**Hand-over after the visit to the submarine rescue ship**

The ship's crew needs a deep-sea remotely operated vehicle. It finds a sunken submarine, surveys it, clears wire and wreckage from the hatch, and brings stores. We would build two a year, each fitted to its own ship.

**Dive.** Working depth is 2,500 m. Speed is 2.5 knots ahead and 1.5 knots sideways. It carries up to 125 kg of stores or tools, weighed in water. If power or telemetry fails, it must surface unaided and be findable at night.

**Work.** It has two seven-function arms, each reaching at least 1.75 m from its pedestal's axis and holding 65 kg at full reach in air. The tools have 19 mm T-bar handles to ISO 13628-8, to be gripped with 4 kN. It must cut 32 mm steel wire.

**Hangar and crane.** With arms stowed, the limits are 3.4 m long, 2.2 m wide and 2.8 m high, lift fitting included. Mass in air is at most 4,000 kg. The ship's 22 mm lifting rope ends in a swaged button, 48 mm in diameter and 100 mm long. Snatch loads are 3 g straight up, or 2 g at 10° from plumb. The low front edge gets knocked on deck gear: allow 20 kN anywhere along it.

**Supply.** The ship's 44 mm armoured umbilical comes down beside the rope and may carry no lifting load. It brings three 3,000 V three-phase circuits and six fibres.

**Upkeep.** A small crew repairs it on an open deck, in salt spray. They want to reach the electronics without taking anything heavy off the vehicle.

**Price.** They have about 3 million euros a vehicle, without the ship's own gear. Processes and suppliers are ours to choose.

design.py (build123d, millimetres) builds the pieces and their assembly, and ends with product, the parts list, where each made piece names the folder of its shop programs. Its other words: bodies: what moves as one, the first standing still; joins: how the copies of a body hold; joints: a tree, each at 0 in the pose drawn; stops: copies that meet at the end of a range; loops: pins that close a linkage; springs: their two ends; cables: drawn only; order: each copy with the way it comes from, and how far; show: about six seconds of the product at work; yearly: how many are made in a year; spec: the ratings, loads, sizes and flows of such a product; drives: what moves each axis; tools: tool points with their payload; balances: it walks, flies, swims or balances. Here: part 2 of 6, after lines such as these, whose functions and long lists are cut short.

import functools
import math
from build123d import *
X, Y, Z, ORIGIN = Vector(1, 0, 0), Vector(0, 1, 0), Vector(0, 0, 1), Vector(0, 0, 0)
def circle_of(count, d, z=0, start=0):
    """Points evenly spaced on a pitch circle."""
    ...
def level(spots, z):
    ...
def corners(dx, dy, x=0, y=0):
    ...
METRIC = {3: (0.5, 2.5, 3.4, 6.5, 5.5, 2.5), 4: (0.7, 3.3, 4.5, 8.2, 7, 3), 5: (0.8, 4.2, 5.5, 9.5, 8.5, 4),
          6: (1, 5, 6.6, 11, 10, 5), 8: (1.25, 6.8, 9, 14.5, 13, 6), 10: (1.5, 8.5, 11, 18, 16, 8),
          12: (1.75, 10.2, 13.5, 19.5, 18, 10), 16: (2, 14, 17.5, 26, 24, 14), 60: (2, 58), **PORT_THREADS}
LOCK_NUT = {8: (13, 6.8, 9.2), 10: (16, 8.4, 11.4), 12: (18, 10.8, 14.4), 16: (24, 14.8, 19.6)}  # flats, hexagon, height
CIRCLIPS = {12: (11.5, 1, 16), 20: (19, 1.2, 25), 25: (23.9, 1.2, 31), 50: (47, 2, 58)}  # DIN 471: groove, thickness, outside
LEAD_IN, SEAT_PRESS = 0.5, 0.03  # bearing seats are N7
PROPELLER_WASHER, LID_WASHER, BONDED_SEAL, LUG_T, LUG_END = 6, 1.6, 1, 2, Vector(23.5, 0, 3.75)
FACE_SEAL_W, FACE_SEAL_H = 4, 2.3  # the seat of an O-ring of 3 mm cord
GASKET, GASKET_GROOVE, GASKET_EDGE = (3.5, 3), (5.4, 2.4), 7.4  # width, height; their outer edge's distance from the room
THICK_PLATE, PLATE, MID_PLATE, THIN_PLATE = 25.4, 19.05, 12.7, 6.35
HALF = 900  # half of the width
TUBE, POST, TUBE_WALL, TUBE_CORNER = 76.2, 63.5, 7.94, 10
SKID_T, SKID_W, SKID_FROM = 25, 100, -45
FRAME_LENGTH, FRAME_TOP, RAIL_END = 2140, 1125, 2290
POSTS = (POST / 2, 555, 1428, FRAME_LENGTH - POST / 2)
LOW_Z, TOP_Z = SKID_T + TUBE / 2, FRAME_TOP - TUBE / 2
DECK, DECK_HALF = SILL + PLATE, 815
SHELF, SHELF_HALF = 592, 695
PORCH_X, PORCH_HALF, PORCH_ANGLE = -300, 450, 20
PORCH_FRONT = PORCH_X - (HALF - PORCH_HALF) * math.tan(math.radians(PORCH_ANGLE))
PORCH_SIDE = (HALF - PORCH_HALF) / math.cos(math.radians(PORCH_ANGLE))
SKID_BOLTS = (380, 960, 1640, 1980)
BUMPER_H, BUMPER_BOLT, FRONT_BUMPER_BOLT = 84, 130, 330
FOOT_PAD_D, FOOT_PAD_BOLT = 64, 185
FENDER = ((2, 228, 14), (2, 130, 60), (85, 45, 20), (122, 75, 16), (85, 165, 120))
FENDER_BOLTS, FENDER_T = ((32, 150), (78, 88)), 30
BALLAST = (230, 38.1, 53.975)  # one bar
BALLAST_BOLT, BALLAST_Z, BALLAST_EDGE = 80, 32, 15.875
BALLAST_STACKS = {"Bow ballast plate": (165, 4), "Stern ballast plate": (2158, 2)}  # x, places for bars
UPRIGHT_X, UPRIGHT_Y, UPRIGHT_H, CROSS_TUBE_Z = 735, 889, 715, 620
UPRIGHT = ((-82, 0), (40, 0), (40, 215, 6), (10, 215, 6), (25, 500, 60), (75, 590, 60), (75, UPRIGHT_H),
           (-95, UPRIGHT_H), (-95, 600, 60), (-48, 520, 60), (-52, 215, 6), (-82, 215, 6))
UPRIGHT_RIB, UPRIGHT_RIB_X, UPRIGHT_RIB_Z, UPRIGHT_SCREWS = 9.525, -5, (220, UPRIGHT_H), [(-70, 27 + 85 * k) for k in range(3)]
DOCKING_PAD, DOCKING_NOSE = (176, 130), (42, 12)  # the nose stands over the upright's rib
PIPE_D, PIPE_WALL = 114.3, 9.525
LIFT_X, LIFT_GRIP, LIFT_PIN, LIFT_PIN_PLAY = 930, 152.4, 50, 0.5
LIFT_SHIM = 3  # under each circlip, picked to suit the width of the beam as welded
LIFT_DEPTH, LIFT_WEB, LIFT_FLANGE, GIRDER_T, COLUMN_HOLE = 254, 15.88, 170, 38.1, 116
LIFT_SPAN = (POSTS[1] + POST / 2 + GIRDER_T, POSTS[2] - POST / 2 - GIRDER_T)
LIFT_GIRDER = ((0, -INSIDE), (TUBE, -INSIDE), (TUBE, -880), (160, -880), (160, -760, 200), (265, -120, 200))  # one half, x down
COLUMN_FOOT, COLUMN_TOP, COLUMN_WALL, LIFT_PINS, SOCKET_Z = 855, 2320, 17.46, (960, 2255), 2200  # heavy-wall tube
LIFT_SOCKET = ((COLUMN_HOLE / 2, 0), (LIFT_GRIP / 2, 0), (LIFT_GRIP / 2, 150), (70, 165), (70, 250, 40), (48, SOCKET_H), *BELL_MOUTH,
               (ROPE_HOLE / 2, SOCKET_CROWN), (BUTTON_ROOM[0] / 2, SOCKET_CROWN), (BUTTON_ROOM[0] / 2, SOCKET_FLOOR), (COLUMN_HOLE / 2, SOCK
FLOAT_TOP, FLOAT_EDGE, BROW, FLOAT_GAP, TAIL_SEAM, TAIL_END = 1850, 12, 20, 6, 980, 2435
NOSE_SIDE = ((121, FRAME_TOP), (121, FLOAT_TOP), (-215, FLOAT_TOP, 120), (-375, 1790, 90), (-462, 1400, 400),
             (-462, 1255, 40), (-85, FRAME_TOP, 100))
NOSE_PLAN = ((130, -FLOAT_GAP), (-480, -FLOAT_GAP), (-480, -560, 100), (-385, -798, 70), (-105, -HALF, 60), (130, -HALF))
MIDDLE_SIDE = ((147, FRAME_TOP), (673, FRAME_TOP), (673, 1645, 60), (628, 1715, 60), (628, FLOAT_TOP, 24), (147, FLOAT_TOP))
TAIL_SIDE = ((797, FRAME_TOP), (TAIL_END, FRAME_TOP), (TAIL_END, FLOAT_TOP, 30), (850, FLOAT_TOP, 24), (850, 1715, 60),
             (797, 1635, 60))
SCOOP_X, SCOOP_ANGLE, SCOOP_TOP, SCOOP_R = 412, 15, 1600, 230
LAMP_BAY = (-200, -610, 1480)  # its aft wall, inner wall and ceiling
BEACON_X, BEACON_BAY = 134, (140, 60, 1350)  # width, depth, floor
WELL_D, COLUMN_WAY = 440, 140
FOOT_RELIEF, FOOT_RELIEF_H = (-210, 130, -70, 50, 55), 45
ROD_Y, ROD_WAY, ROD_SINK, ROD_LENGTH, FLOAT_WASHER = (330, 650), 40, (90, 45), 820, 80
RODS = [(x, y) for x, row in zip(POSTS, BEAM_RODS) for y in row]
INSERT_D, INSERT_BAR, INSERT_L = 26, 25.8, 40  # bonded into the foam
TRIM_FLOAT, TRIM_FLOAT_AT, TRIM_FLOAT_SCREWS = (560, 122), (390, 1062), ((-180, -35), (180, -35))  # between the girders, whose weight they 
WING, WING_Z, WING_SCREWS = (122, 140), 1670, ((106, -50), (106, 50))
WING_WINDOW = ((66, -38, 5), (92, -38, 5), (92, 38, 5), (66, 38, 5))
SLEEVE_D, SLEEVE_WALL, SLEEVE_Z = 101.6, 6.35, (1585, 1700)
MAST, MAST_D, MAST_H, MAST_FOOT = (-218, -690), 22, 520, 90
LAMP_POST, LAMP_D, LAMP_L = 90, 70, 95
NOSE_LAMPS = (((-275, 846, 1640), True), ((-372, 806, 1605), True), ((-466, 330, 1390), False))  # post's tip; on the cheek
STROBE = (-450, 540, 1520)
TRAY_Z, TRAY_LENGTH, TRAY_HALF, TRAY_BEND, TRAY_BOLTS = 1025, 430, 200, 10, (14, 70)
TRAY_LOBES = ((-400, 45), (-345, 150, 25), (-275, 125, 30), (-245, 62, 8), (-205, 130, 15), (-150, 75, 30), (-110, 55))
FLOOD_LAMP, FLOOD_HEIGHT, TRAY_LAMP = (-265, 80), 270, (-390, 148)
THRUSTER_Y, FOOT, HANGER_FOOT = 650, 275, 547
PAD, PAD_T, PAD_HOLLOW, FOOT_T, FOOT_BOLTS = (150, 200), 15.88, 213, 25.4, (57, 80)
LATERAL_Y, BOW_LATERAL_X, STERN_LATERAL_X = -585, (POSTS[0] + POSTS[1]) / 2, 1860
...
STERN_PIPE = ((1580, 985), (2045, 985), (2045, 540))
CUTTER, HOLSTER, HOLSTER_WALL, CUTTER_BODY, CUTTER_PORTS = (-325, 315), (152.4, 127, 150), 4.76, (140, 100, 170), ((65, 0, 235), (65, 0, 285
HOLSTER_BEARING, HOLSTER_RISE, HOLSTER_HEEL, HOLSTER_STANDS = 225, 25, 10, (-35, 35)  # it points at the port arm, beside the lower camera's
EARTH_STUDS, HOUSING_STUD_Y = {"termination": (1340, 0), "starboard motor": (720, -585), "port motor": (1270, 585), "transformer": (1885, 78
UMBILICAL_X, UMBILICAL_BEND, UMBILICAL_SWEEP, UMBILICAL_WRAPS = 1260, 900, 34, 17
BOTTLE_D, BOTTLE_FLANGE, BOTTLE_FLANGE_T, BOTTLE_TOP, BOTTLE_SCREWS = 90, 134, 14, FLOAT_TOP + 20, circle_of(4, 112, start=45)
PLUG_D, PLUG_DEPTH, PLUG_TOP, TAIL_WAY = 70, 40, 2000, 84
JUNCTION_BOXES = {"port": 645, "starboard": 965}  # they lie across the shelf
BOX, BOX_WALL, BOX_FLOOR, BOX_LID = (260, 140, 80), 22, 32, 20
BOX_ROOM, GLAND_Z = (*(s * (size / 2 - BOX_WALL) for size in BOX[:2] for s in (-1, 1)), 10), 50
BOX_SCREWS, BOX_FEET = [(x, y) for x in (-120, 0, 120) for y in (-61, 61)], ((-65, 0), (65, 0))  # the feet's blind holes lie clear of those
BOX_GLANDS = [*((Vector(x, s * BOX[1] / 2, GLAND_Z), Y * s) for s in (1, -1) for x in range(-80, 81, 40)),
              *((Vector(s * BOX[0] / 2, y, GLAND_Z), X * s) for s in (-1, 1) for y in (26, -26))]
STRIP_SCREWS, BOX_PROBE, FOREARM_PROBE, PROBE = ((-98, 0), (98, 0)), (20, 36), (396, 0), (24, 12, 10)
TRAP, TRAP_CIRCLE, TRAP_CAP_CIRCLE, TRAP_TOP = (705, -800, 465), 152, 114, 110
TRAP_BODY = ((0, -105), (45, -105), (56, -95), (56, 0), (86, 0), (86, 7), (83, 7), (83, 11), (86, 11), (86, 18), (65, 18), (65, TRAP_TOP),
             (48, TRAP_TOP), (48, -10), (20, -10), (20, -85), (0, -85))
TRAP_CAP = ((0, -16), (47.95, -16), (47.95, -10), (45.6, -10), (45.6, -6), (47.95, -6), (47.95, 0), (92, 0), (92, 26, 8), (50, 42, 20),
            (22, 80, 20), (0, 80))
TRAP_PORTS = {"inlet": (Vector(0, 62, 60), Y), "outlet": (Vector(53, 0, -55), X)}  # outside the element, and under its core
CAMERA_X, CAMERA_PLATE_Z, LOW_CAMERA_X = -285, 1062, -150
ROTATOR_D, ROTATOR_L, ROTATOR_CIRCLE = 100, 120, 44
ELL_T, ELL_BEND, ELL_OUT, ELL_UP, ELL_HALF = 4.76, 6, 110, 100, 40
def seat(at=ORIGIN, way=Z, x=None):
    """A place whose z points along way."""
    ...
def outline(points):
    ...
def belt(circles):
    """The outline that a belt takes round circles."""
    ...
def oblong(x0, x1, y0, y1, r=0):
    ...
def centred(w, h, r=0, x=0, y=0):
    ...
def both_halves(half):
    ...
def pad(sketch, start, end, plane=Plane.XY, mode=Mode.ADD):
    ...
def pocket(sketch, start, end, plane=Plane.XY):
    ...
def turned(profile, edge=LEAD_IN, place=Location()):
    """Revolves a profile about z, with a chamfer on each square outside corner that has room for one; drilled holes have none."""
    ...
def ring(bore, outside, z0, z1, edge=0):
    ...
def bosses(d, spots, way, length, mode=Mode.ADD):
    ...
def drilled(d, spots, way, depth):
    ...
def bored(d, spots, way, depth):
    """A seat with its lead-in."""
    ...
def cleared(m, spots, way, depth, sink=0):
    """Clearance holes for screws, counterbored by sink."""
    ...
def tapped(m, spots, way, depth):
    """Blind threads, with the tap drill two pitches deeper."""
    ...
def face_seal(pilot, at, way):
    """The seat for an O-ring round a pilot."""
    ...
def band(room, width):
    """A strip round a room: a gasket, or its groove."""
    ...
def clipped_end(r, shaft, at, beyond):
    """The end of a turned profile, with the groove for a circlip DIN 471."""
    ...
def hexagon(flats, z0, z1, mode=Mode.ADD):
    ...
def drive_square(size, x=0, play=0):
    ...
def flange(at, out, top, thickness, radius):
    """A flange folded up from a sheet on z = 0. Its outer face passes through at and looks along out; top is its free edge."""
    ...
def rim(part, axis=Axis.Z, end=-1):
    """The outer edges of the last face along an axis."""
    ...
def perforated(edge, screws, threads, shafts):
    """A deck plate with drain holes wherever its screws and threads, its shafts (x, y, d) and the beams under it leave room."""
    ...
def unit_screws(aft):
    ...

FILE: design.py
def make_porch_deck():
    arms = [Vector(ARM_X, s * ARM_Y) for s in (-1, 1)]
    edge = both_halves([(PORCH_FRONT + 30, -PORCH_HALF), (PORCH_X, -DECK_HALF), (POSTS[0] - 10, -DECK_HALF)])
    with BuildPart() as deck:
        perforated(edge, [], unit_screws(aft=False), [*((a.X, a.Y, BASE_D) for a in arms), (LOW_CAMERA_X, 0, ROTATOR_D), (*CUTTER, CUTTER_BODY[1])])
        drilled(BASE_BOSS + 1, arms, -Z, PLATE)
        drilled(16, [arm + p for arm in arms for p in circle_of(6, BASE_CIRCLE, start=30)], -Z, PLATE)
        cleared(6, [p + X * LOW_CAMERA_X for p in circle_of(4, ROTATOR_CIRCLE, start=45)], -Z, PLATE)
    return deck.part


def make_cutter_holster():
    wide, deep, high = HOLSTER
    with BuildPart() as holster:
        pad(centred(wide, deep), 0, high)
        pocket(centred(wide - 2 * HOLSTER_WALL, deep - 2 * HOLSTER_WALL), 0, high)
    return holster.part


def make_holster_stand():
    """The holster lies on its ramp, and the cutter's end against its heel."""
    corner = Y * HOLSTER_HEEL
    toe, heel = (corner + (X * length).rotate(Axis.Z, HOLSTER_RISE + turn) for length, turn in ((130, 0), (90, 90)))
    with BuildPart() as stand:
        pad(outline([(heel.X - 18, 0), (toe.X, 0), (toe.X, toe.Y), (corner.X, corner.Y), (heel.X, heel.Y), (heel.X - 18, heel.Y, 8)]),
            -MID_PLATE / 2, MID_PLATE / 2)
    return stand.part


def make_shelf():
    screws = [(x + u, s * (HOUSING_Y + HOUSING_L / 2 + v)) for x in (POD_X, RESERVOIR_X) for s in (-1, 1)
              for u, v in corners(CRADLE_FOOT, (HOUSING_L - CRADLE_T) / 2)]
    screws += [(x, u) for x in JUNCTION_BOXES.values() for u, _ in BOX_FEET]
    studs = [EARTH_STUDS["termination"], *((x, s * HOUSING_STUD_Y) for x in (POD_X, RESERVOIR_X) for s in (-1, 1))]
    with BuildPart() as shelf:
        perforated(both_halves([(POSTS[1], -SHELF_HALF), (POSTS[2], -SHELF_HALF)]), screws, [],
                   [*((*stud, 40) for stud in studs), *((*way, SUCTION_WAY) for way in SUCTION_WAYS)])
        drilled(SUCTION_WAY, level(SUCTION_WAYS, 0), -Z, PLATE)
        cleared(8, level(studs, 0), -Z, PLATE)
    return shelf.part


def make_camera_plate():
    with BuildPart() as plate:
        pad(outline(both_halves([(CAMERA_X - 60, -55, 40), (0, -60)])), 0, PLATE)
        cleared(6, [p + X * CAMERA_X for p in circle_of(4, ROTATOR_CIRCLE, start=45)], Z, PLATE)
    return plate.part


def make_lift_girder():
    with BuildPart() as plate:
        pad(outline(both_halves(LIFT_GIRDER)), 0, GIRDER_T)
        cleared(8, both_halves([(FRAME_TOP - TRIM_FLOAT_AT[1] - z, TRIM_FLOAT_AT[0] + y) for y, z in TRIM_FLOAT_SCREWS]), Z, GIRDER_T)
    return plate.part


def make_lift_beam():
    """A web of the box beam. The pin's holes are drilled in line once the box is welded."""
    with BuildPart() as plate:
        pad(oblong(*LIFT_SPAN, MID_PLATE - LIFT_DEPTH, -MID_PLATE), -LIFT_WEB / 2, LIFT_WEB / 2)
        drilled(LIFT_PIN, [(LIFT_X, LIFT_PINS[0] - FRAME_TOP, LIFT_WEB / 2)], -Z, LIFT_WEB)
    return plate.part


def make_lift_flange():
    with BuildPart() as plate:
        pad(oblong(*LIFT_SPAN, -LIFT_FLANGE / 2, LIFT_FLANGE / 2), 0, MID_PLATE)
        drilled(COLUMN_HOLE, [X * LIFT_X], Z, MID_PLATE)
        drilled(TAIL_WAY, [X * UMBILICAL_X], Z, MID_PLATE)
        drilled(8, [X * UMBILICAL_X + p for p in BOTTLE_SCREWS], Z, MID_PLATE)
    return plate.part


def make_lift_column():
    with BuildPart() as column:
        ring(PIPE_D - 2 * COLUMN_WALL, PIPE_D, COLUMN_FOOT, COLUMN_TOP)
        drilled(LIFT_PIN, [(0, -PIPE_D / 2, LIFT_PINS[0])], Y, PIPE_D)
        drilled(LIFT_PIN, [(-PIPE_D / 2, 0, LIFT_PINS[1])], X, PIPE_D)
    return column.part


def make_lift_pin():
    r, end = (LIFT_PIN - LIFT_PIN_PLAY) / 2, LIFT_GRIP + LIFT_SHIM + 0.4
    with BuildPart() as pin:  # groove for a circlip DIN 471 50 x 2
        turned(((0, -20), (34, -20), (34, 0), (r, 0), (r, end), (23.5, end), (23.5, end + 2.15), (r, end + 2.15), (r, end + 22), (0, end + 22)), 1)
    return pin.part


def make_lift_socket():
    """It stays on the ship's lifting rope, whose swaged button bears under its crown, clear above the pin."""
    with BuildPart() as socket:
        turned(LIFT_SOCKET, 1)
        drilled(LIFT_PIN, [(-LIFT_GRIP / 2, 0, LIFT_PINS[1] - SOCKET_Z)], X, LIFT_GRIP)
    return socket.part


def make_upright():
    with BuildPart() as plate:
        pad(outline(UPRIGHT), -PLATE / 2, PLATE / 2)
        drilled(60, [(0, CROSS_TUBE_Z, PLATE / 2)], -Z, PLATE)
        drilled(8, level(UPRIGHT_SCREWS, PLATE / 2), -Z, PLATE)
    return plate.part


def make_upright_rib():
    with BuildPart() as rib:
        pad(centred(UPRIGHT_RIB, UPRIGHT_RIB), *UPRIGHT_RIB_Z, Plane.YZ)
    return rib.part


def make_cross_tube():
    with BuildPart() as tube:
        ring(PIPE_D - 2 * PIPE_WALL, PIPE_D, PLATE - UPRIGHT_Y, UPRIGHT_Y - PLATE)
    return tube.part


def make_docking_pad():
    with BuildPart() as plate:
        pad(centred(*DOCKING_PAD, 15), 0, PLATE)
        pad(centred(DOCKING_NOSE[0], 2 * DOCKING_NOSE[1], 8, UPRIGHT_RIB_X - 10, -DOCKING_PAD[1] / 2), 0, PLATE)
    return plate.part


def rubbing_strip(x0, x1, width, bolts):
    with BuildPart() as strip:
        pad(oblong(x0, x1, -width / 2, width / 2, 12), 0, SKID_T)
        fillet(rim(strip), 6)
        cleared(10, [(x, 0, SKID_T) for x in bolts], -Z, SKID_T, sink=14)
    return strip.part


def make_skid():
    return rubbing_strip(SKID_FROM, RAIL_END, SKID_W, SKID_BOLTS)


def make_front_bumper():
    return rubbing_strip(-PORCH_HALF + 1, PORCH_HALF - 1, BUMPER_H, (-FRONT_BUMPER_BOLT, FRONT_BUMPER_BOLT))


def make_corner_bumper():
    return rubbing_strip(-PORCH_SIDE / 2, PORCH_SIDE / 2, BUMPER_H, (-BUMPER_BOLT, BUMPER_BOLT))


def make_foot_pad():
    with BuildPart() as foot:
        turned(((0, 0), (FOOT_PAD_D / 2, 0), (FOOT_PAD_D / 2, SKID_T, 6), (0, SKID_T)), 0)
        cleared(10, [Z * SKID_T], -Z, SKID_T, sink=14)
    return foot.part


def make_fender():
    with BuildPart() as fender:
        pad(outline(FENDER), 0, FENDER_T)
        fillet(rim(fender), 12)
        cleared(8, level(FENDER_BOLTS, FENDER_T), -Z, FENDER_T, sink=12)
    return fender.part


def ballast_plate(bars):
    length, _, high = BALLAST
    with BuildPart() as plate:
        pad(oblong(-length / 2 - BALLAST_EDGE - 1, length / 2 + BALLAST_EDGE + 1, 0, bars * high), 0, MID_PLATE)
        drilled(10, [(s * BALLAST_BOLT, (k + 0.5) * high, 0) for s in (-1, 1) for k in range(bars)], Z, MID_PLATE)
    return plate.part


def make_bow_ballast_plate():
    return ballast_plate(BALLAST_STACKS["Bow ballast plate"][1])


def make_stern_ballast_plate():
    return ballast_plate(BALLAST_STACKS["Stern ballast plate"][1])


def ballast_guide(bars):
    with BuildPart() as bar:
        pad(centred(BALLAST_EDGE, BALLAST[1]), 0, bars * BALLAST[2], Plane.YZ)
    return bar.part


def make_ballast_guide():
    return ballast_guide(BALLAST_STACKS["Bow ballast plate"][1])


def make_stern_ballast_guide():
    return ballast_guide(BALLAST_STACKS["Stern ballast plate"][1])


def make_ballast_bar():
    length, thick, high = BALLAST
    with BuildPart() as bar:
        Box(length, high, thick)
        cleared(10, [(s * BALLAST_BOLT, 0, thick / 2) for s in (-1, 1)], -Z, thick, sink=10)
    return bar.part


# ---- Float: the port halves, and their mirror images

def float_blank(side_view):
    """A block of that side view, rounded along the top and the ends of its flank."""
    with BuildPart() as blank:
        pad(outline(side_view), FLOAT_GAP, HALF, Plane.XZ)
        flank = rim(blank, Axis.Y, 0)
        fillet([e for e in flank if e.center().Z > FRAME_TOP + 1 and e.center().X > MIDDLE_SIDE[0][0] + 1], FLOAT_EDGE)
    return blank.part


def float_ways():
    """The scoop toward the upper thruster, the beacon's bay, the wells, and the ways for rods, column and umbilical."""
    run = X.rotate(Axis.Z, SCOOP_ANGLE)
    scoop = outline([(0, FRAME_TOP - 10), (0, SCOOP_TOP, SCOOP_R), (-HALF, SCOOP_TOP), (-HALF, FRAME_TOP - 10)])
    pocket(scoop, -100, TAIL_END, Plane(origin=(SCOOP_X, -HALF, 0), x_dir=Z.cross(run), z_dir=run))
    wide, deep, floor = BEACON_BAY
    pocket(oblong(BEACON_X - wide / 2, BEACON_X + wide / 2, floor, FLOAT_TOP + 20, 9), HALF - deep, HALF, Plane.XZ)
    for d, xs in ((WELL_D, WELLS), (COLUMN_WAY, [LIFT_X, UMBILICAL_X])):
        drilled(d, [(x, 0, FLOAT_TOP) for x in xs], -Z, FLOAT_TOP)
    rods = [(x, -y, FLOAT_TOP) for x, y in RODS]
    drilled(ROD_WAY, rods, -Z, FLOAT_TOP)
    drilled(ROD_SINK[0], rods, -Z, ROD_SINK[1])
    drilled(INSERT_D, [(BEACON_X + s * u, -HALF, WING_Z + v) for u, v in WING_SCREWS for s in (-1, 1)], Y, INSERT_L)


def foot_relief(x):
    """Room over a lateral thruster's foot."""
    pocket(Pos(x, LATERAL_Y + FOOT_T) * oblong(*FOOT_RELIEF), FRAME_TOP, FRAME_TOP + FOOT_RELIEF_H)


@functools.cache
def make_port_nose_float():
    wall, inner, ceiling = LAMP_BAY
    with BuildPart() as nose:
        pad(outline(NOSE_SIDE), FLOAT_GAP, HALF + 10, Plane.XZ)
        pad(outline(NOSE_PLAN), FRAME_TOP - 10, FLOAT_TOP + 10, mode=Mode.INTERSECT)
        pocket(oblong(-600, wall, FRAME_TOP - 100, ceiling, 30), -inner, HALF + 10, Plane.XZ)
        fillet([e for e in nose.edges() if e.center().Z > FLOAT_TOP - 1 and e.center().Y < 1 - HALF], BROW)
        float_ways()
        for (x, y, z), on_cheek in (*NOSE_LAMPS, (STROBE, False)):
            way = Y if on_cheek else X
            drilled(INSERT_D, [Vector(x, -y, z) - way * 10], way, LAMP_POST + 10)
        drilled(MAST_D, [(*MAST, FLOAT_TOP)], -Z, MAST_FOOT)
    return nose.part


@functools.cache
def make_port_middle_float():
    with BuildPart() as middle:
        add(float_blank(MIDDLE_SIDE))
        float_ways()
        foot_relief(BOW_LATERAL_X)
    return middle.part


@functools.cache
def aft_float(keep):
    with BuildPart() as aft:
        add(float_blank(TAIL_SIDE))
        float_ways()
        split(bisect_by=Plane.YZ.offset(TAIL_SEAM), keep=keep)
    return aft.part


def make_port_waist_float():
    return aft_float(Keep.BOTTOM)


def make_port_tail_float():
    block = aft_float(Keep.TOP)
    with BuildPart() as tail:
        add(block)
        foot_relief(STERN_LATERAL_X)
    return tail.part


def mirrored(piece, plane=Plane.XZ):
    with BuildPart() as other:
        mirror(piece, plane)
    return other.part


def make_starboard_nose_float():
    return mirrored(make_port_nose_float())


def make_starboard_middle_float():
    return mirrored(make_port_middle_float())


def make_starboard_waist_float():
    return mirrored(make_port_waist_float())


def make_starboard_tail_float():
    return mirrored(make_port_tail_float())


def make_trim_float():
    with BuildPart() as block:
        pad(centred(*TRIM_FLOAT), *LIFT_SPAN, Plane.YZ)
        for x, way in zip(LIFT_SPAN, (X, -X)):
            drilled(INSERT_D, [(x, *spot) for spot in TRIM_FLOAT_SCREWS], way, INSERT_L)
    return block.part


def make_float_washer():
    with BuildPart() as washer:
        ring(METRIC[16][2], FLOAT_WASHER, 0, MID_PLATE)
    return washer.part


def make_float_insert():
    with BuildPart() as insert:
        ring(0, INSERT_BAR, -INSERT_L, 0, LEAD_IN)
        tapped(8, [ORIGIN], -Z, 20)
    return insert.part


def make_lamp_post():
    r = INSERT_BAR / 2
    with BuildPart() as post:
        turned(((0, -LAMP_POST), (r, -LAMP_POST), (r, 0), (3.9, 0), (3.9, 3), (5, 3), (5, 14), (0, 14)))
    return post.part


def make_beacon_wing():
    out, high = WING
    with BuildPart() as wing:
        pad(outline(both_halves([(SLEEVE_D / 2, -high / 2), (out, -high / 2, 10)])), -THIN_PLATE / 2, THIN_PLATE / 2)
        pocket(outline(WING_WINDOW), -THIN_PLATE, THIN_PLATE)
        cleared(8, level(WING_SCREWS, THIN_PLATE / 2), -Z, THIN_PLATE)
    return wing.part


def make_beacon_sleeve():
    with BuildPart() as sleeve:
        ring(SLEEVE_D - 2 * SLEEVE_WALL, SLEEVE_D, *SLEEVE_Z)
        drilled(6, [(0, -SLEEVE_D / 2, sum(SLEEVE_Z) / 2)], Y, 2 * SLEEVE_WALL)
    return sleeve.part

def make_lamp_tray():
    rise, high = TRAY_BEND + THIN_PLATE, FRAME_TOP - TRAY_Z - 4
    first, last = TRAY_LOBES[0][0], TRAY_LOBES[-1][0]
    floor = [(-325, -112, 10), (-TRAY_LENGTH, -112, 10), (-TRAY_LENGTH, 30 - TRAY_HALF, 10), (first, 30 - TRAY_HALF), (first, rise - TRAY_HALF),
             (last, rise - TRAY_HALF), (last, 30 - TRAY_HALF), (-40, -100), (-rise, -100)]
    with BuildPart() as tray:
        pad(outline(both_halves(floor)), 0, THIN_PLATE)
        flange(-Y * TRAY_HALF, -Y, TRAY_LOBES, THIN_PLATE, TRAY_BEND)
        flange(Y * TRAY_HALF, Y, [(-p[0], *p[1:]) for p in reversed(TRAY_LOBES)], THIN_PLATE, TRAY_BEND)
        flange(ORIGIN, X, ((-100, high, 8), (100, high, 8)), THIN_PLATE, TRAY_BEND)
        cleared(12, [(0, y, z) for z, y in corners(*TRAY_BOLTS, TOP_Z - TRAY_Z)], -X, THIN_PLATE)
        cleared(10, level([*corners(25, FLOOD_LAMP[1], FLOOD_LAMP[0]), *both_halves([TRAY_LAMP])], 0), Z, THIN_PLATE)
    return tray.part


# ---- Thrusters

@functools.cache
def make_duct():
    with BuildPart() as duct:
        turned(DUCT)
        tapped(12, DUCT_SCREWS, Z, DUCT_INSERT + 3)
    return duct.part


def foot_corner(x):
    """The belt's circle at a corner of the foot."""
    return x + math.copysign(10, FOOT - x), 10 - PAD[1] / 2, 10


def thruster_plate(half, foot):
    """Milled from thick plate: the struts keep its whole depth, and hub and foot are cut down."""
    edge = belt(both_halves([*BRACKET, *half])[:-1])
    with BuildPart() as plate:
        pad(edge, -STRUT_H, 0)
        pocket(belt(BRACKET_WINDOW), -STRUT_H, 0)
        fillet(plate.faces().filter_by(Axis.Z).edges(), STRUT_EDGE)
        pocket(oblong(FOOT_STEP, 1000, -500, 500), -STRUT_H, -FOOT_T)
        drilled(2 * BRACKET_HUB + 4, [-Z * PLATE], -Z, STRUT_H)
        drilled(HUB_D + 0.5, [ORIGIN], -Z, PLATE)
        cleared(10, circle_of(4, MOTOR_CIRCLE, start=45), -Z, PLATE)
        cleared(8, DUCT_SCREWS, -Z, STRUT_H)
        cleared(12, level(corners(*FOOT_BOLTS, foot), 0), -Z, FOOT_T)
    return plate.part


def make_thruster_bracket():
    return thruster_plate([foot_corner(SHOULDER_X), foot_corner(FOOT + PAD[0] / 2)], FOOT)


def make_stern_bracket():
    half = make_thruster_bracket()
    with BuildPart() as bracket:
        add(half)
        split(bisect_by=Plane.YZ.offset(FOOT), keep=Keep.BOTTOM)
        mirror(about=Plane.YZ.offset(FOOT))
    return bracket.part


def make_thruster_hanger():
    plate = thruster_plate([*HANGER, foot_corner(HANGER_FOOT + PAD[0] / 2)], HANGER_FOOT)
    with BuildPart() as hanger:
        add(plate)
        for s in (-1, 1):
            pocket(outline([(x, s * y, r) for x, y, r in HANGER_WINDOW]), -FOOT_T, 0)
        cleared(12, level(RIB_SCREWS, 0), -Z, FOOT_T)
    return hanger.part


def make_bearing_housing():
    """Its oil is apart from the hydraulic circuit: it is filled under vacuum, and a compensator keeps it over the sea and under the motor's case."""
    with BuildPart() as housing:
        turned(BEARING_HOUSING)
        cleared(10, circle_of(4, MOTOR_CIRCLE, MOTOR_FACE, 45), Z, -MOTOR_FACE - PLATE)
        drilled(14.5, [OIL_NIPPLE], Y, 2)
        tapped(8, [OIL_NIPPLE], -Y, 14)
        drilled(METRIC[8][1], [OIL_NIPPLE], -Y, OIL_NIPPLE.Y)
    return housing.part


def key_outline(key):
    z, length = KEYS[key]
    return belt([(0, z + s * (length - KEY[0]) / 2, KEY[0] / 2) for s in (-1, 1)])


def make_propeller_shaft():
    with BuildPart() as shaft:
        turned(PROPELLER_SHAFT, 0.25)
        for key in KEYS:
            pocket(key_outline(key), KEY_SEAT, 20, Plane.YZ)
    return shaft.part


def blade_planes():
    """The plane of each section, with x along its chord."""
    leans = [(r, math.degrees(math.atan(PROPELLER_PITCH / (math.tau * r)))) for r, _, _ in BLADE]
    return [Plane(origin=(r, 0, sum(PROPELLER_Z) / 2), x_dir=Y.rotate(Axis.X, lean), z_dir=X) for r, lean in leans]


def propeller_blade():
    """Its sections are ovals, so that it pulls alike both ways."""
    ovals = [[(p.X * chord, p.Y * thick) for p in circle_of(16, 1)] for _, chord, thick in BLADE]
    sections = [plane * Face(Wire([Edge.make_spline(oval, periodic=True, parameters=list(range(len(oval) + 1)))]))
                for plane, oval in zip(blade_planes(), ovals)]
    with BuildPart() as blade:
        loft(sections)
    return blade.part


@functools.cache
def propeller_casting():
    back, front, blade = PROPELLER_Z[0] - HUB_FACING, PROPELLER_Z[1] + HUB_FACING, propeller_blade()
    with BuildPart() as casting:
        turned(((CAST_BORE / 2, back), (HUB_D / 2, back, 2), (HUB_D / 2, front, 2), (CAST_BORE / 2, front)), 0)
        with PolarLocations(0, BLADES, 45):
            add(blade)
        fillet([e for e in casting.edges().filter_by(GeomType.BSPLINE) if abs(math.hypot((e @ 0.5).X, (e @ 0.5).Y) - HUB_D / 2) < 0.1], BLADE_FILLET)
        bosses(PROPELLER_D, [ORIGIN], Z, 2 * front, Mode.INTERSECT)
    return casting.part


def propeller_blank():
    casting = propeller_casting()
    with BuildPart() as blank:
        add(casting)
        for z, out in zip(PROPELLER_Z, (-Z, Z)):
            drilled(2 * HUB_D, [Z * z], out, HUB_FACING)
        drilled(PROPELLER_BORE, [ORIGIN], Z, PROPELLER_Z[1])
    return blank.part


def make_propeller():
    blank = propeller_blank()
    with BuildPart() as propeller:
        add(blank)
        pocket(oblong(0, KEYWAY_TOP, -KEY[0] / 2, KEY[0] / 2), *PROPELLER_Z)
    return propeller.part


# ---- Arm

def make_arm_base():
    way, boss, rim_r = BASE_WAY / 2, BASE_BOSS / 2, BASE_D / 2
    with BuildPart() as base:
        turned(((way, -BASE_BOSS_H), (boss, -BASE_BOSS_H), (boss, 0), (rim_r, 0), (rim_r, BASE_T), (way, BASE_T)), 1)
        cleared(16, circle_of(6, BASE_CIRCLE, start=30), Z, BASE_T)
        cleared(10, [p + Z * BASE_T for p in AZIMUTH_SCREWS], -Z, BASE_T + BASE_BOSS_H)
        drilled(PIN_TIGHT, [p + Z * BASE_T for p in AZIMUTH_DOWELS], -Z, BASE_T + BASE_BOSS_H)
    return base.part


def make_turret():
    r, blend = DRUM_D / 2, 30
    waist = math.sqrt((r + blend) ** 2 - (NOSE_HALF + blend) ** 2) + 1
    plan = belt([(0, 0, r), (waist, -NOSE_HALF - blend, -blend), (200, 5 - NOSE_HALF, 5), (200, NOSE_HALF - 5, 5), (waist, NOSE_HALF + blend, -blend)])
    with BuildPart() as turret:
        pad(plan, 0, 220)
        pad(outline(TURRET_SIDE), -DRUM_D, DRUM_D, Plane.XZ, Mode.INTERSECT)
        pocket(oblong(-EYE_HALF, EYE_HALF, 0, TURRET_FORK[1], 9), TURRET_FORK[0], 220, Plane.YZ)
        drilled(TOP_BUSH[1], [ORIGIN], Z, DRUM_ROOM)
        drilled(AZIMUTH_BUSH[1] - 2, [ORIGIN], Z, DRUM_ROOM - TOP_BUSH[2])
        bored(AZIMUTH_BUSH[1], [Z * DRUM_Z[0]], Z, AZIMUTH_BUSH[2])
        pocket(drive_square(BIG_SQUARE), DRUM_ROOM, DRUM_Z[1])
        for s in (-1, 1):
            bored(SHOULDER_BUSH, [(SHOULDER[0], s * NOSE_HALF, SHOULDER[1])], -Y * s, NOSE_HALF)
            bored(CYLINDER_PIN, [(CYLINDER_FOOT[0], s * NOSE_HALF, CYLINDER_FOOT[1])], -Y * s, NOSE_HALF)
        drilled(6, [(CYLINDER_FOOT[0], FOOT_LOCK, CYLINDER_FOOT[1])], X, 30)
    return turret.part


def make_azimuth_cap():
    with BuildPart() as cap:
        turned(AZIMUTH_CAP)
    return cap.part


@functools.cache
def upper_arm_shell():
    """One half of the upper arm, from the parting at z = 0 outward."""
    room = [(x, y, ELBOW_CASE / 2 + 0.5 if x == UPPER_ARM else r - UPPER_WALL) for x, y, r in UPPER_BELT]
    with BuildPart() as shell:
        pad(belt(UPPER_BELT), 0, UPPER_HALF)
        fillet(rim(shell), LINK_EDGE)
        pocket(belt(room), 0, UPPER_ROOM)
        pocket(outline(UPPER_MOUTH), 0, UPPER_ROOM)
        bosses(UPPER_BOSS, level(UPPER_SCREWS + UPPER_DOWELS, 0), Z, UPPER_ROOM)
        bosses(48, [(*ROD_PIN, EYE_HALF)], Z, UPPER_ROOM - EYE_HALF)
        for panel in UPPER_PANELS:
            pocket(outline(panel), UPPER_HALF - 3, UPPER_HALF)
        for d, spot in ((SHOULDER_PIN, (0, 0)), (CYLINDER_PIN, ROD_PIN), (ELBOW_BUSH, (UPPER_ARM, 0))):
            bored(d, [(*spot, UPPER_HALF)], -Z, UPPER_HALF)
        cleared(6, level(UPPER_DRAINS, UPPER_HALF), -Z, UPPER_HALF)
        cleared(6, [p + X * UPPER_ARM for p in circle_of(6, ELBOW_CIRCLE, UPPER_HALF)], -Z, UPPER_HALF - UPPER_ROOM, sink=6.5)
        drilled(PIN_TIGHT, [p + (UPPER_ARM, 0, UPPER_HALF) for p in ELBOW_DOWELS], -Z, UPPER_HALF - UPPER_ROOM)
    return shell.part


def make_upper_arm_right():
    with BuildPart() as half:
        add(upper_arm_shell())
        cleared(8, level(UPPER_SCREWS, UPPER_HALF), -Z, UPPER_HALF, sink=8.5)
        bored(PIN_FREE, level(UPPER_DOWELS, 0), Z, 14)
    return half.part


def make_upper_arm_left():
    with BuildPart() as half:
        mirror(upper_arm_shell(), Plane.XY)
        tapped(8, level(UPPER_SCREWS, 0), -Z, 22)
        bored(PIN_TIGHT, level(UPPER_DOWELS, 0), -Z, 14)
    return half.part


def make_shoulder_pin():
    end = UPPER_HALF - 0.1
    with BuildPart() as pin:
        ring(0, SHOULDER_PIN - 0.04, -end, end, 1)
        for s in (-1, 1):
            tapped(8, [Z * s * end], -Z * s, 20)
    return pin.part


def make_pivot_cover():
    brim, step = COVER_RIM
    with BuildPart() as cover:
        turned(((0, 0), (brim / 2, 0), (brim / 2, step), (COVER_D / 2, step), (COVER_D / 2, COVER_T, 4), (0, COVER_T)))
        cleared(8, [Z * COVER_T], -Z, COVER_T, sink=8)
    return cover.part


def make_foot_pin():
    r, root = CYLINDER_PIN / 2 - 0.02, FOOT_GROOVE / 2
    grooves = [p for z in (-FOOT_LOCK, FOOT_LOCK) for p in ((r, z - 3.2), (root, z - 3.2), (root, z + 3.2), (r, z + 3.2))]
    with BuildPart() as pin:
        turned(((0, -NOSE_HALF), (r, -NOSE_HALF), *grooves, (r, NOSE_HALF), (0, NOSE_HALF)))
    return pin.part


def make_rod_pin():
    r = CYLINDER_PIN / 2 - 0.02
    with BuildPart() as pin:
        turned(((0, -UPPER_HALF - 5), (17, -UPPER_HALF - 5), (17, -UPPER_HALF), (r, -UPPER_HALF), *clipped_end(r, CYLINDER_PIN, UPPER_HALF + 0.4, 6)))
    return pin.part


def make_forearm_body():
    """Its z points out through the lid. The room is full of oil, and open to the arm's compensator through the conduit."""
    with BuildPart() as body:
        pad(oblong(*BODY_ENDS, -BODY_HALF, BODY_HALF), -BODY_DEPTH, BODY_DEPTH)
        pocket(oblong(*VALVE_ROOM), VALVE_FLOOR, BODY_DEPTH)
        pocket(band(VALVE_ROOM, GASKET_GROOVE[0]), BODY_DEPTH - GASKET_GROOVE[1], BODY_DEPTH)
        tapped(5, level(LID_SCREWS, BODY_DEPTH), -Z, 12)
        tapped(5, [(WRIST_VALVES + x, y, VALVE_FLOOR) for x, y in WRIST_VALVE_SCREWS], -Z, 12)
        tapped(3, [(FOREARM_BOARD + x, y, VALVE_FLOOR) for x, y in BOARD_HOLES], -Z, 7)
        tapped(4, [(*FOREARM_PROBE, VALVE_FLOOR)], -Z, 8)
        drilled(6, [X * BODY_ENDS[0]], X, VALVE_ROOM[0] - BODY_ENDS[0])  # bleed hole
        for s in (-1, 1):
            ways = [(x, s * BODY_HALF) for x in CHEEK_WAYS]
            tapped(8, [(x, s * BODY_HALF, z) for x, z in CHEEK_SCREWS], -Y * s, 12)
            bored(PIN_TIGHT, [(x, s * BODY_HALF, z) for x, z in CHEEK_DOWELS], -Y * s, 12)
            tapped(18, ways, -Y * s, 14.5)
            drilled(METRIC[18][1], ways, -Y * s, BODY_HALF / 2)
    return body.part


def make_forearm_lid():
    with BuildPart() as lid:
        pad(outline(LID_SIDE), -BODY_HALF, BODY_HALF, Plane.XZ)
        pocket(oblong(230, *VALVE_ROOM[1:]), 0, 18)
        cleared(5, level(LID_SCREWS, 30), -Z, 30, sink=30 - LID_SEAT)
    return lid.part


def gasket(room):
    with BuildPart() as seal:
        pad(band(room, GASKET[0]), 0, GASKET[1])
    return seal.part


def make_forearm_gasket():
    return gasket(VALVE_ROOM)


def make_forearm_cheek():
    with BuildPart() as cheek:
        pad(belt(FOREARM_BELT), 0, CHEEK_T)
        fillet(rim(cheek), LINK_EDGE)
        pocket(oblong(CHEEK_STEP, CHEEK_STEP + 12, -70, 70), CHEEK_T - 2, CHEEK_T)
        pocket(outline(CHEEK_PANEL), CHEEK_T - 3, CHEEK_T)
        for shaft, square, way in zip((0, FOREARM), (BIG_SQUARE, SMALL_SQUARE), CHEEK_WAYS):
            pocket(belt([(shaft, 0, 0.75 * square), (way, 0, CHEEK_SLOT)]), SHAFT_END - BODY_HALF, CHEEK_T)
            pocket(drive_square(square, shaft), 0, CHEEK_T)
            drilled(30, [X * way], Z, CHEEK_T)
        cleared(8, level(CHEEK_SCREWS, CHEEK_T), -Z, CHEEK_T, sink=10)
        bored(PIN_FREE, level(CHEEK_DOWELS, 0), Z, CHEEK_T)
        tapped(4, [(FOREARM - x, y, CHEEK_T) for x, y in SLOT_SCREWS], -Z, 9.5)
    return cheek.part


def make_slot_cover():
    with BuildPart() as cover:
        pad(belt(SLOT_COVER), 0, SLOT_COVER_T)
        cleared(4, level(SLOT_SCREWS, 0), Z, SLOT_COVER_T)
    return cover.part


def cartridge_places():
    """The pitch and yaw actuators in the knuckle; the x of each looks at the other."""
    return Location(), seat(X * KNUCKLE, Y, -X)


def cartridge_key(play=0):
    wide, high, angle = CARTRIDGE_KEY
    return Rot(0, 0, angle) * belt([(x, 0, (wide - play) / 2) for x in (0, high)])


def make_knuckle():
    r = KNUCKLE_HALF
    with BuildPart() as knuckle:
        pad(belt([(0, 0, r), (2 * KNUCKLE, 0, r)]), -r, r)
        pad(belt([(-KNUCKLE, 0, r), (KNUCKLE, 0, r)]), -r, r, Plane.XZ, Mode.INTERSECT)
        drilled(15, [-X * r], X, r + KNUCKLE)  # way for oil and wires
        drilled(36, [(KNUCKLE / 2, r, 0)], -Y, 2 * r)  # they are coupled through this window
        for plane in map(Plane, cartridge_places()):
            pocket(cartridge_key(), -r, r, plane)
            for s in (-1, 1):
                bored(CARTRIDGE_D, [plane.origin + plane.z_dir * s * r], plane.z_dir * -s, r)
                cleared(8, [plane.origin + plane.y_dir * s * r], plane.y_dir * -s, 15)
    return knuckle.part


def make_wrist_cheek():
    with BuildPart() as cheek:
        pad(belt(WRIST_CHEEK), 0, CHEEK_T)
        fillet(rim(cheek), LINK_EDGE)
        pocket(drive_square(SMALL_SQUARE), 0, CHEEK_T)
        cleared(8, level(WRIST_SCREWS, CHEEK_T), -Z, CHEEK_T, sink=CHEEK_T - WRIST_SEAT)
        pocket(belt([(0, 0, 11), (WRIST_WAY, 0, 11)]), SHAFT_END - BODY_HALF, CHEEK_T)
        drilled(WRIST_WAY_D, [X * WRIST_WAY], Z, CHEEK_T)
        tapped(4, level(SLOT_SCREWS, CHEEK_T), -Z, 9.5)
    return cheek.part


def make_wrist_housing():
    """Motor and spindle go in from the front, so that the motor's O-ring passes no hole."""
    rear, front = WRIST_ENDS
    with BuildPart() as housing:
        pad(centred(2 * BODY_HALF, 2 * WRIST_WIDE, 10), rear, front)
        drilled(CARTRIDGE_D - 6, [Z * rear], Z, front - rear)
        drilled(ROLL_ROOM, [Z * front], -Z, front - ROLL_MOTOR[1])
        bored(CARTRIDGE_D, [Z * ROLL_MOTOR[1]], -Z, ROLL_MOTOR[1] - ROLL_MOTOR[0])
        face_seal(ROLL_BEARING[1], Z * front, -Z)
        bored(ROLL_BEARING[1] + 0.02, [Z * (front - FACE_SEAL_H)], -Z, front - FACE_SEAL_H - ROLL_SEAT)
        tapped(6, level(WRIST_CAP_SCREWS, front), -Z, 12)
        drilled(6, [WRIST_BLEED], -Y, 20)
        for s in (-1, 1):
            drilled(WRIST_WAY_D, [(s * BODY_HALF, 0, WRIST_WAY)], -X * s, 20)
            drilled(PIN_FREE, [(s * BODY_HALF, 0, ROLL_DOWEL)], -X * s, 20)
            tapped(8, [(s * BODY_HALF, y, z) for z, y in WRIST_SCREWS], -X * s, 15)
            cleared(8, [(0, s * WRIST_WIDE, sum(ROLL_MOTOR) / 2)], -Y * s, 20, sink=6)
    return housing.part


def make_wrist_cap():
    """Its spigot holds the bearing's outer ring on the housing's shoulder."""
    with BuildPart() as cap:
        pad(centred(2 * BODY_HALF, 2 * WRIST_WIDE, 10), WRIST_ENDS[1], WRIST_NOSE)
        ring(0, ROLL_BEARING[1] - 0.1, ROLL_FACE, WRIST_ENDS[1])
        drilled(ROLL_SEAL[0] + 2, [Z * ROLL_FACE], Z, WRIST_NOSE - ROLL_FACE)
        bored(ROLL_SEAL[1], [Z * ROLL_FACE], Z, ROLL_SEAL_Z + ROLL_SEAL[2] - ROLL_FACE)
        cleared(6, level(WRIST_CAP_SCREWS, WRIST_NOSE), -Z, WRIST_NOSE - WRIST_ENDS[1])
    return cap.part


def spindle_blank():
    with BuildPart() as blank:
        turned(SPINDLE)
    return blank.part


def make_wrist_spindle():
    with BuildPart() as spindle:
        add(spindle_blank())
        pocket(drive_square(SMALL_SQUARE), SPINDLE[0][1], SPINDLE[0][1] + ROLL_SOCKET)
        drilled(6, level(PALM_SCREWS, PALM_Z), -Z, 12)
        drilled(5.5, [Z * JAW_FLOOR], -Z, JAW_FLOOR)  # oil to shut the jaw
        drilled(5.5, [(JAW_WAY, 0, PALM_Z)], -Z, PALM_Z)  # oil to open it
        drilled(QUILL[0], JAW_FEEDS, Z, QUILL[1])
        pocket(belt([(14, 0, 3.2), (JAW_WAY, 0, 3.2)]), JAW_MOUTH_Z, PALM_Z)
    return spindle.part


def make_jaw_piston():
    with BuildPart() as piston:
        turned(JAW_PISTON)
        tapped(6, [Z * JAW_PISTON[-1][1]], -Z, 14)
    return piston.part


def make_palm():
    top, pivot = PALM_Z + PALM_T, FINGER_PIVOT[0]
    with BuildPart() as palm:
        ring(0, PALM_D, PALM_Z, top)
        ring(0, JAW_MOUTH - 0.06, PALM_Z - 3, PALM_Z)
        for s in (-1, 1):
            inner, outer = s * (JAW_HALF + JAW_PLAY), s * PALM_CHEEK
            pad(outline([(0, top), (0, top - 1), (s * 35, top - 1), (s * 35, top), (outer, top, 8.2), (outer, pivot + 14, 4), (inner, pivot + 14),
                         (inner, top, 8.2)]), -27, 27, Plane.YZ)
        revolve(Plane.XZ * oblong(29.5, 29.5 + FACE_SEAL_W, PALM_Z, PALM_Z + FACE_SEAL_H), Axis.Z, mode=Mode.SUBTRACT)  # for an O-ring 60 x 3
        drilled(25.4 * 41 / 64, [Z * (top + 5)], -Z, 25)
        bored(ROD_SEAL_OD, [Z * (PALM_Z - 3)], Z, 7)
        cleared(6, level(PALM_SCREWS, top), -Z, PALM_T, sink=6.5)
        drilled(JAW_HOLE, [(s * FINGER_PIVOT[1], -35, pivot) for s in (-1, 1)], Y, 70)
    return palm.part


def make_crosshead():
    (x, y), (back, front) = CROSSHEAD_PIN, CROSSHEAD_ENDS
    with BuildPart() as crosshead:
        pad(belt([(x, -y, front - x), (x, y, front - x), (back + 8, 10, 8), (back + 8, -10, 8)]), -JAW_HALF, JAW_HALF)
        bored(JAW_HOLE, [(x, s * y, JAW_HALF) for s in (-1, 1)], -Z, 2 * JAW_HALF)
        cleared(6, [X * front], -X, front - back)
    return crosshead.part


def make_finger():
    stem = Pos(FINGER_PIVOT) * Rot(0, 0, -STEM_ANGLE) * Pos(NOTCH[0] - FINGER_PIVOT[0], -FINGER_PIVOT[1])
    with BuildPart() as finger:
        pad(outline(FINGER), -JAW_HALF, JAW_HALF)
        drilled(STEM_GROOVE, [stem.position], Plane(stem).x_dir, TOOL)
        bored(JAW_BUSH, level([FINGER_PIVOT, FINGER_PIN], JAW_HALF), -Z, 2 * JAW_HALF)
    return finger.part


def make_jaw_link():
    with BuildPart() as link:
        pad(belt([(*CROSSHEAD_PIN, 12), (*FINGER_PIN, 12)]), -THIN_PLATE / 2, THIN_PLATE / 2)
        drilled(JAW_HOLE, level([CROSSHEAD_PIN, FINGER_PIN], THIN_PLATE / 2), -Z, THIN_PLATE)
    return link.part


# ---- Hydraulics

def make_bell_housing():
    """The motor's oil fills it."""
    with BuildPart() as bell:
        turned(BELL_HOUSING, 1)
        face_seal(MOTOR_PILOT, ORIGIN, Z)
        face_seal(PUMP_PILOT, Z * BELL_LENGTH, -Z)
        cleared(12, circle_of(6, BELL_CIRCLE), Z, 20)
        tapped(12, level(PUMP_BOLTS, BELL_LENGTH), -Z, 24)
    return bell.part


def make_housing_tube():
    inner, seal, land = HOUSING_BORE / 2, SEAL_BORE / 2, SPIGOT + 2
    with BuildPart() as tube:
        turned(((seal + 1.5, 0), (HOUSING_D / 2, 0), (HOUSING_D / 2, HOUSING_L), (seal + 1.5, HOUSING_L), (seal, HOUSING_L - 4),
                (seal, HOUSING_L - land), (inner, HOUSING_L - land), (inner, land), (seal, land), (seal, 4)), 1)
        tapped(8, circle_of(4, CAP_CIRCLE, 0, 45), Z, 18)
        tapped(8, circle_of(4, CAP_CIRCLE, HOUSING_L, 45), -Z, 18)
        drilled(8.5, [(0, HOUSING_D / 2, z) for z in CRADLE_MIDDLES], -Y, 7.5)  # screws keep it from turning
    return tube.part


def sealed_cap(root=SEAL_BORE / 2 - 4, nose=SEAL_BORE / 2 - 0.05):
    """A flange under z = 0, and a spigot with two grooves above it; root and nose are the radii in and beyond the second."""
    r, floor, (first, second), half = SEAL_BORE / 2 - 0.05, SEAL_BORE / 2 - 4, CAP_GROOVES, 3.3
    turned(((0, -CAP_T), (CAP_D / 2, -CAP_T, 6), (CAP_D / 2, 0), (r, 0), (r, first - half), (floor, first - half), (floor, first + half), (r, first + half),
            (r, second - half), (root, second - half), (root, second + half), (nose, second + half), (nose, SPIGOT), (0, SPIGOT)), 0.7)
    cleared(8, circle_of(4, CAP_CIRCLE, -CAP_T, 45), Z, CAP_T)


def cap_ports(m, spots):
    mouths = [Vector(spot) - Z * CAP_T for spot in spots]
    tapped(m, mouths, Z, 22)
    drilled(METRIC[m][1], mouths, Z, CAP_T + SPIGOT)


def make_pod_cap():
    """It carries the chassis and all connectors, and draws out through the frame's side."""
    with BuildPart() as cap:
        sealed_cap()
        cap_ports(20, [*POD_PLUGS.values(), POD_VENT])
        tapped(6, level(CHASSIS_SCREWS, SPIGOT), -Z, 15)
        drilled(12, circle_of(2, CAP_CIRCLE, -CAP_T), Z, CAP_T)  # threads for jacking it out
    return cap.part


def make_blank_cap():
    with BuildPart() as cap:
        sealed_cap()
        tapped(8, [(*CAP_EARTH, -CAP_T)], Z, 17)
    return cap.part

def suction_place():
    """The elbow on the oil cap; its hose leaves along y."""
    return seat(SUCTION_PORT - Z * CAP_T, -Z, Z.cross(SUCTION_LEAD))


def make_oil_cap():
    flange_face = suction_place()
    with BuildPart() as cap:
        sealed_cap(BEAD_ROOT, BEAD_NOSE)
        drilled(SUCTION_BORE, [flange_face.position], Z, CAP_T + SPIGOT)
        tapped(12, [(flange_face * Pos(bolt)).position for bolt in FLANGE_BOLTS], Z, 26)
        cap_ports(33, [RETURN_PORT])
        cap_ports(20, [*DRAIN_PORTS, RELIEF_PORT])
        tapped(8, [spot - Z * CAP_T for spot in OIL_CAP_EARTHS], Z, 17)
    return cap.part


def make_spring_cap():
    r, guide = SEAL_BORE / 2 - 0.1, GUIDE_D / 2 + 0.25
    with BuildPart() as cap:
        turned(((guide, -CAP_T), (CAP_D / 2, -CAP_T, 6), (CAP_D / 2, 0), (r, 0), (r, 10), (SPRING_D / 2 + 2, 10), (SPRING_D / 2 + 2, 0), (guide, 0)))
        cleared(8, circle_of(4, CAP_CIRCLE, -CAP_T, 45), Z, CAP_T)
        drilled(18, circle_of(4, 80, -CAP_T), Z, CAP_T)  # the sea presses on the piston through these
        cap_ports(20, [LEVEL_PORT])
    return cap.part


def make_reservoir_piston():
    with BuildPart() as piston:
        turned(RESERVOIR_PISTON)
        drilled(METRIC[12][3], [ORIGIN], Z, 12)
    return piston.part


def make_guide_rod():
    """Its shoulder meets the cap when the reservoir is full, and its circlip when it is empty."""
    r, full, empty = GUIDE_D / 2, SPRING_FITTED - PISTON_TRAVEL[1], SPRING_FITTED + CAP_T - PISTON_TRAVEL[0]
    with BuildPart() as guide:
        turned(((0, 0), (GUIDE_BAR / 2, 0), (GUIDE_BAR / 2, full), (r, full), *clipped_end(r, GUIDE_D, empty, 6)))
        tapped(12, [ORIGIN], Z, 22)
    return guide.part


def make_reservoir_spring():
    with BuildPart() as spring:
        ring(SPRING_D - 2 * SPRING_WIRE, SPRING_D, 0, SPRING_FITTED)
    return spring.part


@functools.cache
def make_cradle():
    low, half = SHELF - HOUSING_Z, CRADLE_FOOT + 20
    with BuildPart() as cradle:
        pad(belt([(0, 0, CRADLE_R), (-half, low + 6, 6), (half, low + 6, 6)]), 0, CRADLE_T)
        drilled(HOUSING_D + 0.2, [ORIGIN], Z, CRADLE_T)
        cleared(12, [(s * CRADLE_FOOT, low, CRADLE_T / 2) for s in (-1, 1)], Y, BARREL_Z + 18)
        drilled(BARREL_NUT, [(s * CRADLE_FOOT, low + BARREL_Z) for s in (-1, 1)], Z, CRADLE_T)
        drilled(8, [(0, CRADLE_R, CRADLE_T / 2)], -Y, CRADLE_R)
    return cradle.part


def make_manifold():
    length, deep, high = MANIFOLD
    with BuildPart() as manifold:
        pad(oblong(-length / 2, length / 2, 0, deep), 0, high)
        cleared(10, [(x, deep, z) for x, z in BANK_BOLTS], -Y, deep, sink=BANK_SINK)
        tapped(12, [(x, deep / 2, 0) for x in PILLARS], Z, 22)
        tapped(27, [(x, deep / 2, 0) for x in DROP_PIPES], Z, 20)
        drilled(METRIC[27][1], [(x, deep / 2, 0) for x in DROP_PIPES], Z, 45)  # supply and return, up to the valves' face
        drilled(15, [(x, 0, GALLERY_Z) for x in DROP_PIPES], Y, deep / 2)
        tapped(14, [(x, deep, GAUGE_Z) for x in DROP_PIPES[::3]], -Y, 14.5)  # gauge ports
        drilled(METRIC[14][1], [(x, deep, GAUGE_Z) for x in DROP_PIPES[::3]], -Y, deep / 2)
        tapped(20, [(x, deep, z) for x, z in LOW_PORTS + HIGH_PORTS], -Y, 20)
        drilled(13, [(x, deep, z) for x, z in LOW_PORTS], -Y, deep)
        drilled(13, [(x, deep, z) for x, z in HIGH_PORTS], -Y, deep - RISER_Y + 7)
        drilled(13, [(x, 0, z) for x, z in WORK_PORTS[::2]], Y, RISER_Y + 7)
        tapped(14, level(PORT_RISERS, high), -Z, 14.5)
        drilled(METRIC[14][1], level(PORT_RISERS, high), -Z, high - WORK_PORTS[0][1])
        tapped(14, [(x, 0, z) for x, z in TEST_POINTS], Y, 14.5)
        drilled(8.5, [(x, 0, z) for x, z in TEST_POINTS], Y, RISER_Y)
    return manifold.part


def make_pillar():
    top = PACK_Z - DECK
    with BuildPart() as pillar:
        turned(((0, 0), (PILLAR_D / 2, 0), (PILLAR_D / 2, top), (4.7, top), (4.7, top + 3.5), (6, top + 3.5), (6, top + 18), (0, top + 18)))
        tapped(12, [ORIGIN], Z, 25)
    return pillar.part


def bent_pipe(points, d):
    with BuildPart() as pipe:
        with BuildLine():
            line = FilletPolyline(*points, radius=PIPE_BEND)
        with BuildSketch(Plane(origin=line @ 0, z_dir=line % 0)):
            Circle(d / 2)
            Circle(d / 2 - LINE_WALL, mode=Mode.SUBTRACT)
        sweep(path=line)
    return pipe.part


def make_drop_pipe():
    return bent_pipe(DROP_PIPE, MAIN_PIPE)


def make_pressure_pipe():
    return bent_pipe(PRESSURE_PIPE, MAIN_PIPE)


def make_return_pipe():
    return bent_pipe(RETURN_PIPE, MAIN_PIPE)


def make_stern_pipe():
    return bent_pipe(STERN_PIPE, BRANCH_PIPE)


def make_trap_bracket():
    post = POSTS[1] + POST / 2 - TRAP[0]
    with BuildPart() as bracket:
        pad(outline([(post, -90), (100, -90, 40), (100, 90, 60), (-85, 90, 60), (post, -34)]), -PLATE, 0)
        drilled(113, [ORIGIN], -Z, PLATE)
        drilled(8, circle_of(4, TRAP_CIRCLE, start=45), -Z, PLATE)
    return bracket.part


def make_trap_body():
    with BuildPart() as body:
        turned(TRAP_BODY, 1)
        cleared(8, circle_of(4, TRAP_CIRCLE, start=45), Z, 18)
        tapped(6, circle_of(4, TRAP_CAP_CIRCLE, TRAP_TOP, 45), -Z, 14)
        for spot, out in TRAP_PORTS.values():
            drilled(20, [spot], -out, spot.dot(out))
            drilled(32, [spot], out, 5)
    return body.part


def make_trap_cap():
    with BuildPart() as cap:
        turned(TRAP_CAP)
        cleared(6, circle_of(4, TRAP_CAP_CIRCLE, 60, 45), -Z, 60)
        drilled(19, circle_of(4, TRAP_CAP_CIRCLE, 60, 45), -Z, 41)
    return cap.part


# ---- Electrics

def make_chassis():
    """A channel, screwed to the cap at one end and to its disc at the other."""
    (length, wide), (tab, high), rise = CHASSIS, CHASSIS_TAB, CHASSIS_BEND + CHASSIS_T
    near, far = CHASSIS_NECK, length - CHASSIS_NECK
    floor = [(rise, -tab), (near, -tab), (near, rise - wide / 2), (far, rise - wide / 2), (far, -tab), (length - rise, -tab)]
    with BuildPart() as chassis:
        pad(outline(both_halves(floor)), 0, CHASSIS_T)
        for s in (-1, 1):
            flange(Y * s * wide / 2, Y * s, sorted((-s * x, CHASSIS_SIDE, 5) for x in (near, far)), CHASSIS_T, CHASSIS_BEND)
        for x, out, m in ((0, -X, 6), (length, X, 8)):
            flange(X * x, out, ((-tab, high, 5), (tab, high, 5)), CHASSIS_T, CHASSIS_BEND)
            cleared(m, [(x, y, z + CHASSIS_DROP) for y, z in CHASSIS_SCREWS], -out, CHASSIS_T)
        cleared(4, [POD_PROBE, *((x + s * POD_UNIT_SCREW, y) for x, y, _ in POD_UNITS.values() for s in (-1, 1))], Z, CHASSIS_T)
        drilled(3, [Vector(POD_BOARD) + hole for hole in BOARD_HOLES], Z, CHASSIS_T)
        drilled(GROMMET[1], [PROBE_WAY], Z, CHASSIS_T)
    return chassis.part


def make_chassis_disc():
    with BuildPart() as disc:
        ring(0, DISC_D, 0, DISC_T)
        fillet(rim(disc), DISC_EDGE)
        drilled(DISC_VENT, DISC_VENTS, Z, DISC_T)
        drilled(2 * DISC_NOTCH, [-Y * DISC_D / 2], Z, DISC_T)
        cleared(8, level(CHASSIS_SCREWS, DISC_T), -Z, DISC_T, sink=DISC_SINK)
    return disc.part


def make_valve_board():
    with BuildPart() as board:
        pad(centred(*BOARD[:2]), 0, BOARD[2])
        drilled(3.2, level(BOARD_HOLES, 0), Z, BOARD[2])
    return board.part


def make_junction_box():
    with BuildPart() as box:
        pad(centred(*BOX[:2]), 0, BOX[2])
        pocket(oblong(*BOX_ROOM), BOX_FLOOR, BOX[2])
        pocket(band(BOX_ROOM, GASKET_GROOVE[0]), BOX[2] - GASKET_GROOVE[1], BOX[2])
        tapped(6, level(BOX_SCREWS, BOX[2]), -Z, 16)
        tapped(4, level([*STRIP_SCREWS, BOX_PROBE], BOX_FLOOR), -Z, 9)
        tapped(12, level(BOX_FEET, 0), Z, 24)
        for spot, out in BOX_GLANDS:
            drilled(20, [spot], -out, BOX_WALL + 1)
    return box.part


def make_box_lid():
    with BuildPart() as lid:
        pad(centred(*BOX[:2], 4), 0, BOX_LID)
        cleared(6, level(BOX_SCREWS, 0), Z, BOX_LID)
        drilled(6, [ORIGIN], Z, BOX_LID)  # bleed hole
    return lid.part


def make_box_gasket():
    return gasket(BOX_ROOM)


def make_camera_bracket():
    top = ELL_UP + ELL_HALF
    with BuildPart() as bracket:
        pad(outline(both_halves([(-ELL_HALF, -ELL_HALF, 30), (ELL_OUT - ELL_BEND - ELL_T, -ELL_HALF)])), 0, ELL_T)
        flange(X * ELL_OUT, X, ((-ELL_HALF, top, 30), (ELL_HALF, top, 30)), ELL_T, ELL_BEND)
        cleared(6, circle_of(4, ROTATOR_CIRCLE, start=45), Z, ELL_T)
        cleared(6, [(ELL_OUT, p.X, ELL_UP + p.Y) for p in circle_of(4, ROTATOR_CIRCLE, start=45)], -X, ELL_T)
    return bracket.part


# ---- Standard parts

@functools.cache
def make_screw(m, length):
    head, key = METRIC[m][4:]
    with BuildPart() as screw:
        turned(((0, -length), (m / 2, -length), (m / 2, 0), (head / 2, 0), (head / 2, m), (0, m)), 0)
        hexagon(key, m / 2, m, Mode.SUBTRACT)
    return screw.part


def make_lock_nut(m):
    flats, hexagon_h, high = LOCK_NUT[m]
    with BuildPart() as nut:
        hexagon(flats, 0, hexagon_h)
        ring(0, flats * 0.9, hexagon_h, high)
        drilled(m, [ORIGIN], Z, high)
    return nut.part


def make_o_ring(bore, cord):
    with BuildPart() as seal:
        Torus((bore + cord) / 2, cord / 2)
    return seal.part


def plain_ring(bore, outside, z0, z1, edge=0):
    """edge chamfers the outside at both ends."""
    a, b = bore / 2, outside / 2
    flank = ((b - edge, z0), (b, z0 + 2 * edge), (b, z1 - 2 * edge), (b - edge, z1)) if edge else ((b, z0), (b, z1))
    with BuildPart() as part:
        turned(((a, z0), *flank, (a, z1)), 0)
    return part.part


def make_circlip(shaft):
    groove, thick, outside = CIRCLIPS[shaft]
    with BuildPart() as clip:
        ring(groove, outside, 0, thick)
        pocket(oblong(0, outside, -2, 2), 0, thick)
    return clip.part


def make_set_screw():
    return plain_ring(0, 6, -10, 0)


def make_float_rod():
    return plain_ring(0, 16, -ROD_LENGTH, 0)


def make_dowel(length):
    return plain_ring(0, PIN_D, 0, length)


def diamond_pin(length, head, crest):
    """The head stands out of the joint's face at z = 0, with its lands along y; the round shank ends just under that face."""
    slope = math.tan(math.radians(DIAMOND_FLANK))
    waist = (DIAMOND_LAND + slope * math.sqrt(crest ** 2 - DIAMOND_LAND ** 2)) / 2
    with BuildPart() as pin:
        ring(0, crest, -head, head, LEAD_IN)
        pad(outline([(waist, 0), (0, waist / slope), (-waist, 0), (0, -waist / slope)]), -head, head, mode=Mode.INTERSECT)
        ring(0, PIN_D, head - length, -LEAD_IN, LEAD_IN)
    return pin.part


def make_azimuth_diamond_pin():
    return diamond_pin(*DIAMOND_PINS["Azimuth diamond pin"])


def make_elbow_diamond_pin():
    return diamond_pin(*DIAMOND_PINS["Elbow diamond pin"])


def make_link_diamond_pin():
    return diamond_pin(*DIAMOND_PINS["Link diamond pin"])


def make_propeller_washer():
    return plain_ring(17, 45, 0, PROPELLER_WASHER)
